**Background**

Water utilities and plant builders need a way to shut off or throttle a 300 mm water main where there is little length between the pipes. They also want to take one pipe away while the other stays under pressure. The product is a lug type butterfly valve for DN300, PN10 pipes. It is sold bare; a gearbox or actuator is bolted on later.

**Goals**

- Shut tight in both directions at 10 bar, also with either pipe removed. Tests: 11 bar on the shut valve, 15 bar on the housing.
- Leave at least 80 percent of the bore area clear when open.
- Need no loose gaskets on site and no greasing in service.
- Let a workshop replace the disc and the outer shaft seals.

**Constraints**

- Volume: 1,500 a year.
- Pipe side: 78 mm between metal faces (EN 558 series 20). Flanges to EN 1092 PN10: M20 screws, twelve on 400 mm, straddling the centre lines; raised face 370 mm, outside 445 to 455 mm. Screws reach 33 to 38 mm past the valve's face. Pipe bore is at least 300 mm.
- Actuator side: ISO 5211 F10, four 11 mm holes on 102 mm at 45 degrees, clear of the pipe flanges. The actuator brings its own end stops. Its socket, up to 50 mm deep, is made to our drawing.
- Turning the valve must take no more than 500 Nm, the limit of an F10 mounting.
- Total height, along the shaft: at most 600 mm, for shallow chambers.
- Mass: at most 45 kg.
- Water up to 100 °C; wet chambers down to -15 °C. No wetted surface may depend on paint against rust.
- Cost: a mid-priced catalogue product. Price matters, but a leaking valve in a buried chamber costs the customer more.

---

**What the shut disc has to hold**

The worst load is the 11 bar test on the shut valve. At 10 bar the disc carries 71 kN (1 MPa on a 300 mm circle), so the test puts on 78 kN, or 39 kN at each end of the disc. The 15 bar test is done with the disc partly open, so it loads the housing and its seals but does not bend the disc. The other load is torque, up to 500 Nm.

With one pipe removed, the remaining flange's screws hold everything: 1.1 MPa on the 350 mm sealing circle is 106 kN, or 9 kN per screw.

**One piece of rubber for the seat and both flange joints**

The seat, the flange joints and the rust protection can all be one EPDM liner. It is a channel wrapped over an iron seat of 320 mm diameter and 64 mm width. EPDM suits water at 100 °C, where nitrile would harden.

A loose liner could be changed on site, but the disc's rim has to be larger than the bore to seal, and it would drag a loose liner along. I bond the liner to the iron. The price is that a worn liner means a relined body.

The cold bore is 300 mm and the disc 301.6 mm, so the rim squeezes 10 mm of rubber by 0.8 mm. I estimate 1.4 MPa of contact pressure from that, against 1.1 MPa of water, still to be tested. Bonded rubber shrinks by about 5 percent of its thickness as it cools, so the mould's core is 299 mm.

On each pipe face the rubber stands 1.5 mm proud. The flange squeezes it until metal meets metal on the iron ring between 356 and 371 mm. A groove 3 mm wide round the rubber gives displaced material somewhere to go.

**A disc without a shaft through it**

A single through shaft is simple, but it needs a thick barrel across the waterway. At the hubs' 56 mm, that barrel would block about 23 percent of the bore and miss the 80 percent target. Two short shafts in blind hubs let the middle of the disc be 30 mm thick. The open disc and its hubs then block about 12,000 of 70,100 mm², leaving 83 percent clear.

The disc now has to carry the bending itself. I estimate 240 MPa at its worst place in the blade during the test, more than annealed 316 stainless will hold. I take 17-4PH in condition H1075, with 860 MPa proof stress, for disc, shafts and pin.

When open, the disc enters both pipes. At the metal face its edge needs a circle of 2 x √(150.8² - 39²) = 291 mm, so a centred 300 mm pipe clears it.

**Shafts and bearings close behind the rubber**

The shafts are 35 mm. On each side of the disc a bearing starts 2 mm behind the liner, against an iron lip. From the hub's mouth at 145.5 mm to the bearing's middle at 177 mm the lever is 31.5 mm. With that bearing as a simple support, the moment is 39 kN x 31.5 mm = 1,230 Nm, giving 293 MPa in the shaft. Every 10 mm more lever would add 93 MPa.

The weak section is the drive shaft's pin hole, 18.5 mm inside the hub. If the moment falls evenly towards the shaft's end, 730 Nm is left there on about 1,900 mm³, or 380 MPa before the hole's edge raises it. A 30 mm shaft with the same hole would see about 720 MPa, too close to proof stress.

The bearings are stock PTFE-lined bushes, 35 x 39 x 30, which run dry. The lower one carries 39,000 / (35 x 30) = 37 MPa. The shut disc bows and tilts the shafts, so the journals curve away by 0.12 mm towards the bearing's loaded edge. A third bush higher in the neck steadies the drive shaft. Without it, a tilt of 0.22 mm in 87 mm would bring the shaft onto the seal bush. Its reaction adds load below it: I estimate a mean of up to 65 MPa in the inner neck bush, against the 140 MPa it may carry in motion, and up to 330 MPa in the drive shaft.

**Getting torque into a blind hub**

A spline would carry the torque, but a blind bore cannot be broached through, and something must still stop the shaft from coming out. One taper pin does both jobs without play. At 500 Nm it sees 500 / 0.035 = 14.3 kN on each shear plane, or 121 MPa on its thinner side.

The drive end is a 24 mm square, 45 mm high. At 500 Nm its shear stress is 500,000 / (0.208 x 24³) = 174 MPa. A 22 mm square would also hold, at 226 MPa against a shear yield of about 500 MPa. I take the lower stress and accept that stock 22 mm sockets will not fit.

**Three barriers along each shaft**

First, the flat hub ends press 1 mm into flats on the liner at every angle. Second, the liner's holes are 33.5 mm and grip the shafts. Third, a bronze bush with two O-rings closes the neck, and a screw plug on a copper ring closes the bottom. A packed gland would need retightening underneath the actuator. The O-rings are squeezed by 19 and 20 percent.

**Lugs, neck and the weight of the body**

A plain ring 438 mm across and 78 mm deep would be easy to cast, but adds some 14 kg and breaks the mass limit. I use a 371 mm ring with twelve lugs, 50 mm deep, joined by a 12 mm rib. The lugs are tapped right through, so each pipe has its own screws.

The top face is 270 mm above the pipe's axis. That leaves about 27 mm between its flange and the largest pipe flanges: room for studs and nuts, but not for inserting screws from below.

**How 1,500 a year are made**

The body is sand cast in ductile iron, since one pattern gives ring, lugs, neck and top flange together. It is parted at the rib, with 2 degrees of draft and 3 mm of stock on turned faces. Both bearing seats are finished in line.

The liner is compression moulded in the primed body; plates close on the machined pipe faces and two pins form the shaft holes. The disc is drop forged, which suits a lens that is symmetrical about its middle plane. Its rim, hub ends and bores are then machined. Shafts and pin are turned from bar and ground; the bush is turned from tube. Bearings, O-rings, plug and copper ring are bought.

**Order of assembly**

1. Mould the liner into the body.
2. Press in the two neck bearings, then the lower one.
3. Push the disc in edge first, in the open position, with silicone grease.
4. Insert the stub shaft from below and the drive shaft from above.
5. Turn the disc towards shut and drive in the taper pin. Its seat was cut through this disc and this shaft together, so they stay a pair.
6. Press in the seal bush with its O-rings.
7. Fit the copper ring and plug.

For service, the pin is driven back from its small end. The drive shaft then lifts out, the bush is pulled by its inner groove, and an M10 screw draws the stub shaft.

**Check against the brief**

- Tight both ways at 11 bar, with either pipe off; housing at 15 bar: to be tested.
- Clear area: met, 83 percent.
- Pipe interface: met, 78 mm and twelve M20 on 400 mm, with at least 18 mm of thread per screw. At 38 mm reach, opposite screws end 2 mm apart.
- No loose gaskets, no greasing: met.
- Disc and outer seals replaceable: met. A new disc needs its own drive shaft.
- F10 holes and flange clearance: met; centring is open. The square fits the 50 mm socket depth. The top face has no centring recess, so the actuator must come without a spigot. The buyer has still to be asked whether that is possible; if not, the body needs a recess.
- Torque: estimated 410 Nm to unseat, to be tested. The usual 1.3 margin gives 533 Nm, and at 100 °C the rubber swells, adding about 0.3 mm to the rim's 0.8 mm squeeze. The actuator must be limited to 500 Nm, so it might fail to open the valve. Not shown as met: the hot torque has to be worked out and the squeeze reduced as far as cold sealing allows.
- Height: met, 219 + 270 + 45 = 534 mm.
- Mass: met, estimated at 36 to 39 kg.
- Temperature: the materials are rated for it; sealing and torque, hot and cold, are to be tested.
- Wetted surfaces: met; water touches only rubber and stainless steel.
- Cost: not costed; a price at 1,500 a year has to be worked out before release.

The main weak spot is the edge of the drive shaft's pin hole. Its local stress is roughly twice the 380 MPa, and the torque and the wedged pin add to that, so it may pass proof stress and bed in; the seat test must show that this stops. Unless a full calculation with fatigue clears it first, the pin must be thinner or sit nearer the shaft's end, where the moment is smaller. The shaft may use up to 0.19 of its 0.22 mm of room in the seal bush, and pressing the bush in takes about 0.02 mm of that room. This margin is thin and must be tested. The 0.01 mm left is less than the parts' tolerances, so the bush's 35.4 mm bore has to be opened first. The valve has no stops of its own, and these sections are not checked for 16 bar.

design.py (build123d, millimetres) builds the pieces and their assembly, and ends with product, the parts list, where each made piece names the folder of its shop programs. Its other words: bodies: what moves as one, the first standing still; joins: how the copies of a body hold; joints: a tree, each at 0 in the pose drawn; holds_by: the pair that keeps a setting, or hand, or load; order: each copy with the way it comes from, and how far; show: about six seconds of the product at work; stands: false if it is held, hung or bolted down; mounted: what a wall, door or bench holds; part_of: the larger machine; in_place: wound, tied or threaded where it sits; yearly: how many are made in a year; spec: the ratings, loads, sizes and flows of such a product; turn: leaves its place by turning.

FILE: design.py
"""Lug butterfly valve DN300 PN10, rubber lined, with a bare shaft."""
import math

from build123d import *

# Body: drilled to EN 1092-2 PN10, length to EN 558 series 20. Heights count from the pipe's axis
BORE_D, RING_D, LENGTH = 300, 371, 78
LUGS, LUG_CIRCLE, LUG_THREAD, LUG_PITCH = 12, 400, 20, 2.5
LUG_R, LUG_W, LUG_FLARE, LUG_MOUTH = 20, 50, 10, 21
RIB_D, RIB_T, RIB_ROOT = 438, 12, 4
VENTS, VENT_START, VENT_DEPTH, VENT_R = 8, 37.5, 1.5, 2  # cast V notches that vent the groove round the rubber
NECK_D, NECK_R, BOSS_END = 64, 4, 214.5
DRAFT, FILLET, STOCK = 2, 3, 3
END_DRAFT, END_RISE = 1, 0.5  # the cast top and the boss's end fall away from the parting

TOP, FLANGE_D, FLANGE_T, FLANGE_R = 270, 125, 15, 2
FLANGE_HOLES, FLANGE_CIRCLE, FLANGE_START, FLANGE_HOLE_D = 4, 102, 45, 11
SQUARE, SQUARE_H, CORNERS_D, RUN_OUT = 24, 45, 31, 3
CONE_L = 6  # under the square; it leads the O-ring onto the journal
CROSS_D, CROSS_DOWN = 8, 10  # hole for a lever's screw
MARK_W, MARK_DEPTH = 3, 1  # groove that lies along the disc

# Liner
RECESS_D, GASKET_D, MOUTH_R = 356, 350, 5
FLAT, FLAT_BLEND = 144.5, 20  # flats on which the hubs seal
SEAT_D, SEAT_W, SEAT_R = 320, 64, 3  # the iron inside the channel
PROUD, HEM_T = 1.5, 2  # rubber above the pipe face, and on the floor of the groove
RIM_SQUEEZE, HUB_SQUEEZE = 0.8, 1  # of the cold rubber
COLLAR_D = 33.5  # holes that grip the shafts
CURE_SHRINK = 0.05  # bonded rubber loses this share of its thickness as it cools; the mould allows for it

# Disc: a lens, thick in the middle because no shaft crosses it
OPEN = 28  # degrees from shut; it closes clockwise
DISC_T, CROWN_D, BEVEL_R, BEVEL_T = 30, 90, 138, 14
RIM_T, RIM_R = 9, 8
HUB_D, HUB_SHOULDER, HUB_TIP, HUB_TIP_D, HUB_ROUND, HUB_BLEND = 56, 100, 54, 22, 30, 8
PAD_W, PAD_T, PAD_SLOPE, PAD_FROM = 20, 58, 30, 115
HUB_FLOOR, PILOT_D, PILOT_ANGLE = 99, 25, 140  # blind bores, with end float so that the plug seats on its ring
HUB_EDGE_R = 2  # the hub ends sweep over the rubber

# Shafts, ISO 2339 taper pin and ISO 3547 bearings
SHAFT_D, CHAMFER = 35, 0.5
SHAFT_PLAY, SHAFT_END, LEAD_IN = 0.04, 100, (3, 1)  # journals f7
BARREL_L, BARREL_DROP = 16, 0.12  # the journals curve away from the bearings' edges, since the shut disc bows
PULLER_D, PULLER_PITCH, PULLER_L, PULLER_DRILLED = 10, 1.5, 16, 21  # M10 thread by which the stub shaft is drawn out
PIN_AT, PIN_D, PIN_L, PIN_TAPER, PIN_TIGHT = 127, 12, 60, 1 / 50, 0.03
BEARING_D, BEARING_L, BEARING_SLIT, BEARING_LEAD_IN = 39, 30, 0.4, (1, 0.36)
LIP_D, BEARING_AT = 36, 162  # an iron lip stops each inner bearing short of the liner
TOP_BEARING_AT = 212  # a second bearing in the neck holds the drive shaft clear of the seal bush
RELIEF_D, RELIEFS_AT, ENTRY_ANGLE = 40.5, (245, -192.5), 40  # let the bearings through to the cones that lead into their seats

# Seal bush and O-rings
BUSH_D, MOUTH_D = 43, 45
BUSH_L, BUSH_DEPTH, BUSH_TIGHT, BUSH_LEAD_IN = 24, 24.5, 0.05, 1.5
BUSH_BORE = 35.4  # only the O-ring touches the shaft
CORD, GROOVE_W, GROOVE_DEPTH, GROOVE_IN, GROOVE_OUT = 2.5, 3.2, 2, 9, 17

# DIN 908 screw plug M42x1.5 on a DIN 7603 ring
PLUG_FACE, SPOT_D, PORT_DEPTH = 212, 50, 17
PLUG_D, PLUG_PITCH, PLUG_L, PLUG_NECK = 42, 1.5, 16, 2.25
PLUG_COLLAR, PLUG_HEAD, PLUG_KEY, PLUG_SOCKET = 49, 5, 22, 10.5
WASHER_HOLE, WASHER_T = 42.3, 2

AXIS_Z = PLUG_FACE + WASHER_T + PLUG_HEAD
LUG_START = 180 / LUGS
SLOPE = math.tan(math.radians(DRAFT))
DISC_R, HUB_END = BORE_D / 2 + RIM_SQUEEZE, FLAT + HUB_SQUEEZE
RIM_EDGE = DISC_R - RIM_R + math.sqrt(RIM_R**2 - (RIM_T / 2) ** 2)
RIM_FOOT = RIM_EDGE - 0.25  # the turned band runs out here
PILOT_POINT = PILOT_D / 2 / math.tan(math.radians(PILOT_ANGLE / 2))
JOURNAL_D = SHAFT_D - SHAFT_PLAY
SHAFT_L = TOP + SQUARE_H - SHAFT_END
STUB_L = PLUG_FACE + WASHER_T - PLUG_L - SHAFT_END  # the stub shaft stands on the plug
BARREL_AT = BEARING_AT + BEARING_L / 2 - SHAFT_END  # its crest, from a shaft's inner end
UP = (Align.CENTER, Align.CENTER, Align.MIN)
DOWN = (Align.CENTER, Align.CENTER, Align.MAX)


def level(height):
    """Plane across the shaft, facing outward. Body, liner and disc have the pipe along z and the shaft along y."""
    return Plane((0, height, 0), x_dir=(1, 0, 0), z_dir=(0, height, 0))


def pipe_faces(distance):
    """The two planes across the pipe at a distance from the middle, facing outward."""
    return Plane.XY.offset(distance), Plane.XY.rotated((0, 180, 0)).offset(distance)


def pin_radius(along):
    """Radius of the pin's seat at a distance from the shaft's axis."""
    return (PIN_D + PIN_TAPER * (along + PIN_L / 2)) / 2


def moulded(cold, iron):
    """Where the mould puts a face of the liner so that it cools to its size, over the iron that it is bonded to."""
    return cold + CURE_SHRINK * (cold - iron)


def barrel(share):
    """Radius and length along a shaft on its barrelled journal: -1 is the end toward the disc, 0 the crest."""
    return JOURNAL_D / 2 - BARREL_DROP * share**2, BARREL_AT + BARREL_L * share


def body_casting():
    """The body as it leaves the sand, with stock in the bore, on the pipe faces and on top."""
    half, waist, bore = LENGTH / 2 + STOCK, RING_D / 2 + SLOPE * LENGTH / 2, SEAT_D / 2 - STOCK
    corner = Vector(0, LUG_CIRCLE / 2).rotate(Axis.Z, -LUG_START)
    with BuildSketch() as lug:
        with BuildLine():
            nose = CenterArc((0, 0), LUG_R, LUG_FLARE - 90, 180 - 2 * LUG_FLARE)
            Polyline(nose @ 1, nose @ 1 + (nose % 1) * 1.5 * LUG_R, nose @ 0 - (nose % 0) * 1.5 * LUG_R, nose @ 0)
        make_face()
    with BuildPart() as ring:
        Cylinder(RIB_D / 2, RIB_T, rotation=(0, 0, 90))
        fillet(ring.edges().filter_by(GeomType.CIRCLE), FILLET)
        Box(2 * corner.X, 2 * RIB_D, LENGTH, mode=Mode.SUBTRACT)  # the rib ends at the lugs beside neck and plug
        with BuildSketch(Plane.XZ):
            Polygon((0, -half), (waist - SLOPE * half, -half), (waist, 0), (waist - SLOPE * half, half), (0, half), align=None)
        revolve(axis=Axis.Z)
        fillet(ring.edges(Select.NEW).filter_by(lambda e: e.length > LUG_W), RIB_ROOT)
    with BuildPart() as neck:  # plug boss, neck and top flange
        with BuildSketch(Plane.ZY) as section:
            under, root = TOP - FLANGE_T, TOP - FLANGE_T - SLOPE * (FLANGE_D - NECK_D) / 2
            Polygon((0, -TOP), (NECK_D / 2, -TOP), (NECK_D / 2, root), (FLANGE_D / 2, under), (FLANGE_D / 2, TOP + FLANGE_T), (0, TOP + FLANGE_T), align=None)
            fillet(section.vertices().group_by(Axis.Y)[2], FLANGE_R)
            fillet(section.vertices().group_by(Axis.Y)[1], NECK_R)
        revolve(axis=Axis.Y)
    with BuildPart() as vent:
        flank = (VENT_DEPTH + STOCK - VENT_R) * 2**0.5 + 2 * VENT_R
        Box(RING_D - SEAT_D, flank, flank, rotation=(45, 0, 0))
        fillet(vent.edges().filter_by(Axis.X), VENT_R)
    with BuildPart() as casting:
        with BuildSketch():
            with PolarLocations(LUG_CIRCLE / 2, LUGS, LUG_START):
                add(lug.sketch)
            Rectangle(2 * corner.X, 2 * (corner.Y + LUG_R))  # flat shoulders join the lugs beside neck and plug
            Circle(RECESS_D / 2)
        extrude(amount=LUG_W / 2, taper=DRAFT)
        fillet(casting.edges().group_by(Axis.Z)[-1], FILLET)
        mirror(about=Plane.XY)
        for part in neck.part, ring.part:
            add(part)
            fillet(casting.edges(Select.NEW), FILLET)
        for end in level(TOP + STOCK + END_RISE), level(-BOSS_END):
            for lean in -END_DRAFT, END_DRAFT:
                split(bisect_by=end.rotated((lean, 0, 0)), keep=Keep.BOTTOM)
        with BuildSketch(Plane.XZ):
            Polygon((0, -half), (bore, -half), (bore - SLOPE * half, 0), (bore, half), (0, half), align=None)
        revolve(axis=Axis.Z, mode=Mode.SUBTRACT)
        with Locations(*pipe_faces(half)), PolarLocations((RING_D + SEAT_D) / 4, VENTS, VENT_START):
            add(vent.part, mode=Mode.SUBTRACT)
    return casting.part


def liner_room():
    """What is turned out of the body for the liner: the seat, and a recess in each face."""
    with BuildPart() as room:
        Cylinder(RECESS_D / 2, moulded(LENGTH + 2 * PROUD, SEAT_W))
        with BuildSketch(Plane.XZ):
            with Locations((SEAT_D / 2, 0)):
                RectangleRounded(LENGTH, SEAT_W, SEAT_R, align=(Align.MIN, Align.CENTER))
        revolve(axis=Axis.Z, mode=Mode.SUBTRACT)
    return room.part


def make_body():
    with BuildPart() as body:
        add(body_casting())
        add(liner_room(), mode=Mode.SUBTRACT)
        with Locations(*pipe_faces(LENGTH / 2)):
            Cylinder(LUG_CIRCLE / 2, 2 * STOCK, align=UP, mode=Mode.SUBTRACT)
        with Locations(*pipe_faces(LUG_W / 2)), PolarLocations(LUG_CIRCLE / 2, LUGS, LUG_START):
            CounterSinkHole(LUG_THREAD / 2, LUG_MOUTH / 2, LUG_W, 90)
        split(bisect_by=level(TOP), keep=Keep.BOTTOM)
        with Locations(level(TOP)):
            Hole(LIP_D / 2)
            CounterSinkHole(BUSH_D / 2, MOUTH_D / 2, BUSH_DEPTH, ENTRY_ANGLE)  # leads the O-ring in
            with PolarLocations(FLANGE_CIRCLE / 2, FLANGE_HOLES, FLANGE_START):
                Hole(FLANGE_HOLE_D / 2, FLANGE_T + STOCK)
        for height in RELIEFS_AT:
            with Locations(level(height)):
                CounterSinkHole(BEARING_D / 2, RELIEF_D / 2, abs(height) - BEARING_AT, ENTRY_ANGLE)
        with Locations(level(-PLUG_FACE)):
            Cylinder(SPOT_D / 2, PLUG_L, align=UP, mode=Mode.SUBTRACT)
            Hole(PLUG_D / 2, PORT_DEPTH)
    return body.part


def make_liner():
    # Drawn at the mould's size: cold, it has BORE_D, FLAT and PROUD
    with BuildPart() as liner:
        add(liner_room())
        with BuildSketch(Plane.XY.offset(SEAT_W / 2 + HEM_T), Plane.YX.offset(SEAT_W / 2 + HEM_T)):
            Circle(RING_D / 2)
            Circle(GASKET_D / 2, mode=Mode.SUBTRACT)
        extrude(amount=LENGTH, mode=Mode.SUBTRACT)  # relief for the rubber that the pipe flange displaces
        with BuildSketch() as waterway:
            Circle(moulded(BORE_D, SEAT_D) / 2)
            Rectangle(RING_D, moulded(2 * FLAT, SEAT_D), mode=Mode.INTERSECT)
            fillet(waterway.vertices().filter_by(lambda v: abs(v.Y) > 1), FLAT_BLEND)
        extrude(amount=LENGTH, both=True, mode=Mode.SUBTRACT)
        fillet(liner.edges(Select.NEW).filter_by(Plane.XY), MOUTH_R)
        with Locations(level(FLAT)):
            Hole(COLLAR_D / 2)
    return liner.part


def disc_form(end):
    """The forged faces of blade and hubs, carried past the rim and cut off at the given height."""
    far = DISC_R + 2 * RIM_R
    thin = BEVEL_T + (RIM_T - BEVEL_T) * (far - BEVEL_R) / (RIM_EDGE - BEVEL_R)
    with BuildPart() as pads:  # flats for the pin's drill
        with BuildSketch(Plane.XY.offset(PAD_T / 2)):
            with Locations((0, PAD_FROM)):
                RectangleRounded(PAD_W, PAD_T, FILLET, align=(Align.CENTER, Align.MIN))
        extrude(amount=-PAD_T / 4)
        draft(pads.faces().sort_by(Axis.Z)[1:-1], Plane.XY.offset(PAD_T / 2), PAD_SLOPE)
        fillet(pads.edges().group_by(Axis.Z)[-1], FILLET)
        mirror(about=Plane.XY)
    with BuildPart() as form:
        with BuildSketch(Plane.XZ) as blade:
            with BuildLine():
                crown = TangentArc((CROWN_D / 2, DISC_T / 2), (BEVEL_R, BEVEL_T / 2), tangent=(1, 0))
                Polyline(crown @ 1, (far, thin / 2), (far, 0), (0, 0), (0, DISC_T / 2), crown @ 0)
            make_face()
            fillet(blade.vertices().sort_by_distance(crown @ 1)[0], RIM_R)
            mirror(about=Plane.XZ)
        revolve(axis=Axis.Z)
        with BuildSketch() as hubs:
            Polygon((0, HUB_TIP), (HUB_TIP_D / 2, HUB_TIP), (HUB_D / 2, HUB_SHOULDER), (HUB_D / 2, far), (0, far), align=None)
            fillet(hubs.vertices().group_by(Axis.Y)[1], HUB_ROUND)
            mirror(about=Plane.XZ)
        revolve(axis=Axis.Y)
        Box(RING_D, 2 * DISC_R, LENGTH, mode=Mode.INTERSECT)
        fillet(form.edges().filter_by(GeomType.BSPLINE).filter_by(lambda e: abs(e.center().Y) < HUB_END), HUB_BLEND)
        add(pads.part)
        fillet(form.edges(Select.NEW).filter_by(lambda e: e.center().Y < HUB_END), FILLET)
        Box(RING_D, 2 * end, LENGTH, mode=Mode.INTERSECT)
    return form.part


def make_disc():
    with BuildPart() as disc:
        add(disc_form(HUB_END))
        Cylinder(DISC_R + HUB_EDGE_R, LENGTH, mode=Mode.INTERSECT)
        fillet(disc.faces().filter_by(Plane.XZ).edges().filter_by(Axis.Z, reverse=True), HUB_EDGE_R)
        with BuildSketch(Plane.XZ):
            with Locations((RIM_FOOT, 0)):
                Rectangle(RIM_R, BEVEL_T, align=(Align.MIN, Align.CENTER))
            with Locations((DISC_R - RIM_R, 0)):
                Circle(RIM_R, mode=Mode.SUBTRACT)
        revolve(axis=Axis.Z, mode=Mode.SUBTRACT)  # toroidal sealing edge
        with Locations(level(HUB_FLOOR), level(-HUB_FLOOR)):
            Cylinder(SHAFT_D / 2, HUB_END, align=UP, mode=Mode.SUBTRACT)
            Cone(0, PILOT_D / 2, PILOT_POINT, align=DOWN, mode=Mode.SUBTRACT)
        with Locations((0, PIN_AT)):
            Cone(pin_radius(-PIN_L / 2), pin_radius(PIN_L / 2), PIN_L, mode=Mode.SUBTRACT)
    return disc.part


def make_drive_shaft():
    r, foot, (lead, rise) = JOURNAL_D / 2, SHAFT_L - SQUARE_H, LEAD_IN
    with BuildPart() as shaft:
        with BuildSketch(Plane.XZ):
            with BuildLine():
                ease = ThreePointArc(barrel(-1), barrel(-0.5), barrel(0))
                Polyline(ease @ 1, (r, foot - CONE_L), (CORNERS_D / 2, foot), (CORNERS_D / 2, SHAFT_L), (0, SHAFT_L),
                         (0, 0), (r - rise, 0), (r, lead), (r, BARREL_AT - BARREL_L - CHAMFER), ease @ 0)
            make_face()
        revolve(axis=Axis.Z)
        chamfer(shaft.edges().sort_by(Axis.Z)[-1], 2 * CHAMFER)
        with BuildSketch(Plane.XZ, Plane.YZ):
            with Locations((0, SHAFT_L)), GridLocations(SQUARE + SHAFT_D, 0, 2, 1):
                RectangleRounded(SHAFT_D, 2 * (SQUARE_H + RUN_OUT), RUN_OUT)
        extrude(amount=SHAFT_D, both=True, mode=Mode.SUBTRACT)  # four flats
        with Locations((0, 0, SHAFT_L)):
            Box(SHAFT_D, MARK_W, MARK_DEPTH, align=DOWN, mode=Mode.SUBTRACT)
        with Locations(Plane.XZ):
            with Locations((0, SHAFT_L - CROSS_DOWN)):
                Hole(CROSS_D / 2)
            with Locations((0, PIN_AT - SHAFT_END)):
                Cone(pin_radius(-PIN_L / 2), pin_radius(PIN_L / 2), PIN_L, mode=Mode.SUBTRACT)
    return shaft.part


def make_stub_shaft():
    r, core, (lead, rise) = JOURNAL_D / 2, (PULLER_D - PULLER_PITCH) / 2, LEAD_IN
    with BuildPart() as shaft:
        with BuildSketch(Plane.XZ):
            with BuildLine():
                ease = ThreePointArc(barrel(-1), barrel(0), barrel(1))
                Polyline(ease @ 1, (r - rise, STUB_L), (0, STUB_L), (0, 0), (r - rise, 0), (r, lead), (r, BARREL_AT - BARREL_L - CHAMFER), ease @ 0)
            make_face()
        revolve(axis=Axis.Z)
        with Locations((0, 0, STUB_L)):
            CounterSinkHole(PULLER_D / 2, PULLER_D / 2 + CHAMFER, PULLER_L, 90)
            Hole(core, PULLER_DRILLED)
        with Locations((0, 0, STUB_L - PULLER_DRILLED)):
            Cone(0, core, core / math.tan(math.radians(PILOT_ANGLE / 2)), align=DOWN, mode=Mode.SUBTRACT)
    return shaft.part


def make_taper_pin():
    with BuildPart() as pin:
        Cone(pin_radius(-PIN_L / 2) + PIN_TIGHT / 2, pin_radius(PIN_L / 2) + PIN_TIGHT / 2, PIN_L)
        chamfer(pin.edges().filter_by(GeomType.CIRCLE), CHAMFER)
    return pin.part


def make_seal_bush():
    with BuildPart() as bush:
        Cylinder((BUSH_D + BUSH_TIGHT) / 2, BUSH_L, align=UP)
        Hole(BUSH_BORE / 2)
        chamfer(bush.edges().group_by(Axis.Z)[0], CHAMFER, BUSH_LEAD_IN, reference=bush.faces().sort_by(Axis.Z)[0])
        with BuildSketch(Plane.XZ):
            with Locations((SHAFT_D / 2, GROOVE_IN), (BUSH_D / 2, GROOVE_OUT)):
                Rectangle(2 * GROOVE_DEPTH, GROOVE_W)
        revolve(axis=Axis.Z, mode=Mode.SUBTRACT)
    return bush.part


def make_o_ring(bore):
    with BuildPart() as ring:
        Torus((bore + CORD) / 2, CORD / 2)
    return ring.part


def make_bearing():
    with BuildPart() as bearing:
        Cylinder(BEARING_D / 2, BEARING_L, align=UP)
        chamfer(bearing.edges().filter_by(GeomType.CIRCLE), *BEARING_LEAD_IN, reference=bearing.faces().filter_by(GeomType.CYLINDER)[0])
        Hole(SHAFT_D / 2)
        with Locations((BEARING_D / 2, 0)):
            Box(BEARING_D, BEARING_SLIT, BEARING_L, align=UP, mode=Mode.SUBTRACT)  # the joint lies across the load; it really closes in the seat
    return bearing.part


def make_sealing_ring():
    with BuildPart() as ring:
        Cylinder(PLUG_COLLAR / 2, WASHER_T, align=UP)
        Hole(WASHER_HOLE / 2)
    return ring.part


def make_plug():
    with BuildPart() as plug:
        with Locations((0, 0, -PLUG_NECK)):
            Cylinder(PLUG_D / 2, PLUG_L - PLUG_NECK, align=DOWN)
        chamfer(plug.edges().group_by(Axis.Z)[0], 2 * CHAMFER)
        Cylinder(PLUG_D / 2 - 0.8 * PLUG_PITCH, PLUG_NECK, align=DOWN)
        Cylinder(PLUG_COLLAR / 2, PLUG_HEAD, align=UP)
        chamfer(plug.edges().group_by(Axis.Z)[-1], CHAMFER)
        with BuildSketch(Plane.XY.offset(PLUG_HEAD)):
            RegularPolygon(PLUG_KEY / 2, 6, major_radius=False)
        extrude(amount=-PLUG_SOCKET, mode=Mode.SUBTRACT)
    return plug.part


if __name__ == "__main__":
    centre = Location((0, 0, AXIS_Z))
    turned = centre * Rot(Z=OPEN)
    below = centre * Rot(X=180)
    assembly = Compound(children=[
        centre * Rot(X=90) * make_body(),  # Body-1
        centre * Rot(X=90) * make_liner(),  # Liner-1
        turned * Rot(X=90) * make_disc(),  # Disc-1
        turned * Pos(Z=SHAFT_END) * make_drive_shaft(),  # Drive shaft-1
        turned * Pos(Z=PIN_AT) * Rot(X=90) * make_taper_pin(),  # Taper pin-1
        below * Pos(Z=SHAFT_END) * make_stub_shaft(),  # Stub shaft-1
        below * Pos(Z=BEARING_AT) * make_bearing(),  # Bearing-1
        centre * Pos(Z=BEARING_AT) * make_bearing(),  # Bearing-2
        centre * Pos(Z=TOP_BEARING_AT) * make_bearing(),  # Bearing-3
        centre * Pos(Z=TOP - BUSH_DEPTH) * make_seal_bush(),  # Seal bush-1
        centre * Pos(Z=TOP - BUSH_DEPTH + GROOVE_IN) * make_o_ring(SHAFT_D),  # Inner O-ring-1
        centre * Pos(Z=TOP - BUSH_DEPTH + GROOVE_OUT) * make_o_ring(BUSH_D - 2 * GROOVE_DEPTH),  # Outer O-ring-1
        below * Pos(Z=PLUG_FACE) * make_sealing_ring(),  # Sealing ring-1
        below * Pos(Z=PLUG_FACE + WASHER_T) * make_plug(),  # Plug-1
    ])

STAINLESS = "stainless steel 17-4PH"
COMPOSITE = {"material": "mild steel strip with sintered bronze and PTFE lining", "finish": "tin-plated steel"}
DISC_NORMAL = [math.sin(math.radians(OPEN)), -math.cos(math.radians(OPEN)), 0]
SHUT, FULL = -OPEN, 90 - OPEN
product = {
    "name": "Lug butterfly valve DN300 PN10",
    "yearly": 1500,
    "pieces": {
        "Body": {"folder": "body", "material": "ductile iron", "finish": "#ee8a2c paint"},
        "Liner": {"folder": "liner", "material": "rubber EPDM", "finish": "black rubber"},
        "Disc": {"folder": "disc", "material": STAINLESS, "finish": "stainless"},
        "Drive shaft": {"folder": "drive_shaft", "material": STAINLESS, "finish": "stainless"},
        "Stub shaft": {"folder": "stub_shaft", "material": STAINLESS, "finish": "stainless"},
        "Taper pin": {"folder": "taper_pin", "material": STAINLESS, "finish": "stainless"},
        "Seal bush": {"folder": "seal_bush", "material": "bronze CuSn12", "finish": "bronze"},
        "Bearing": {"bought": "wrapped composite bush 35 x 39 x 30", **COMPOSITE, "grams": 52},
        "Inner O-ring": {"bought": "ORING 35x2.5", "material": "rubber EPDM"},
        "Outer O-ring": {"bought": "ORING 39x2.5", "material": "rubber EPDM"},
        "Sealing ring": {"bought": "flat sealing ring DIN 7603 42 x 49 x 2, copper, for M42", "material": "copper, annealed", "finish": "copper", "grams": 9},
        "Plug": {"bought": "screw plug DIN908 M42x1.5, steel, hexagon socket 22", "material": "mild steel S235", "finish": "zinc steel", "grams": 199,
                 "threads": [{"male": True, "d": PLUG_D, "pitch": PLUG_PITCH, "from": [0, 0, -PLUG_NECK], "to": [0, 0, -PLUG_L]}]},
    },
    # The stub shaft is not pinned: it floats 1 mm between plug and hub, and only friction takes it round
    "bodies": {"body": ["Body-1"], "disc": ["Disc-1", "Drive shaft-1", "Taper pin-1", "Stub shaft-1"]},
    "joins": [
        ["Liner-1", "Body-1", "overmould"],  # vulcanised to the primed iron
        ["Bearing-1", "Body-1", "press"],  # the bearings are oversize as sold, and drawn at the size of their seat
        ["Bearing-2", "Body-1", "press"],
        ["Bearing-3", "Body-1", "press"],
        ["Seal bush-1", "Body-1", "press"],
        ["Taper pin-1", "Disc-1", "press"],
        ["Taper pin-1", "Drive shaft-1", "press"],
    ],
    # The stops at SHUT and FULL are the actuator's: the bare valve turns all round, and the rubber's grip on the hubs keeps it as set
    "joints": [{"name": "turn", "type": "hinge", "on": "body", "moves": "disc", "at": [0, 0, AXIS_Z], "axis": [0, 0, 1],
                "holds_by": ["Liner-1", "Disc-1"]}],
    "order": [
        {"put": ["Body-1"]},
        {"put": ["Liner-1"], "in_place": "poured"},
        {"put": ["Bearing-2"], "from": [0, 0, 1], "travel": 120},
        {"put": ["Bearing-3"], "from": [0, 0, 1], "travel": 70},  # its mandrel stops on the top flange
        {"put": ["Bearing-1"], "from": [0, 0, -1], "travel": 70},
        {"put": ["Disc-1"], "turn": {"at": [0, 0, AXIS_Z], "axis": [0, 0, 1], "angle": FULL}, "from": [0, -1, 0], "travel": 220},
        {"put": ["Stub shaft-1"], "from": [0, 0, -1], "travel": 120},
        {"put": ["Drive shaft-1"], "from": [0, 0, 1], "travel": 180},
        {"put": ["Taper pin-1"], "from": DISC_NORMAL, "travel": 100},  # its seat was cut through this disc and this shaft together
        {"group": "seal", "steps": [
            {"put": ["Seal bush-1"]},
            {"put": ["Inner O-ring-1"], "from": [0, 0, -1], "travel": 20},  # folded into its groove
            {"put": ["Outer O-ring-1"], "from": [0, 0, 1], "travel": 20}]},  # stretched over the bush
        {"put": ["@seal"], "from": [0, 0, 1], "travel": 80},
        {"put": ["Sealing ring-1"], "from": [0, 0, -1], "travel": 20},
        {"put": ["Plug-1"], "from": [0, 0, -1], "travel": 30},
    ],
    "show": [{"move": {"turn": SHUT}, "seconds": 1}, {"move": {"turn": FULL}, "seconds": 2},
             {"move": {"turn": SHUT}, "seconds": 2}, {"move": {"turn": 0}, "seconds": 1}],
    "stands": False,
    "mounted": ["Body-1"],
    "part_of": "water pipeline with a quarter-turn actuator",
    "spec": {
        "size": [RIB_D, None, AXIS_Z + TOP + SQUARE_H],
        "grams": 36000,
        "mates": [["Body-1", "F10 valve top", [0, 0, AXIS_Z + TOP], [0, 0, 1]], ["Body-1", "PCD 400"], ["Body-1", "M20"]],
        # The force on the disc is 10 bar over its whole face, and acts only when it is shut
        "loads": [{"joint": "turn", "newton_metres": 410}, {"in": "Body-1", "bar": 10}, {"on": "Disc-1", "newtons": 71000, "way": DISC_NORMAL}],
        "flows": [{"of": "water", "bar": 10, "in": [BORE_D / 4, -SEAT_W / 2, AXIS_Z], "out": [-BORE_D / 4, SEAT_W / 2, AXIS_Z],
                   "open": {"turn": FULL}, "shut": {"turn": SHUT}, "bore": (BORE_D - DISC_T) / 2}],  # clear on each side of the open disc
    },
}
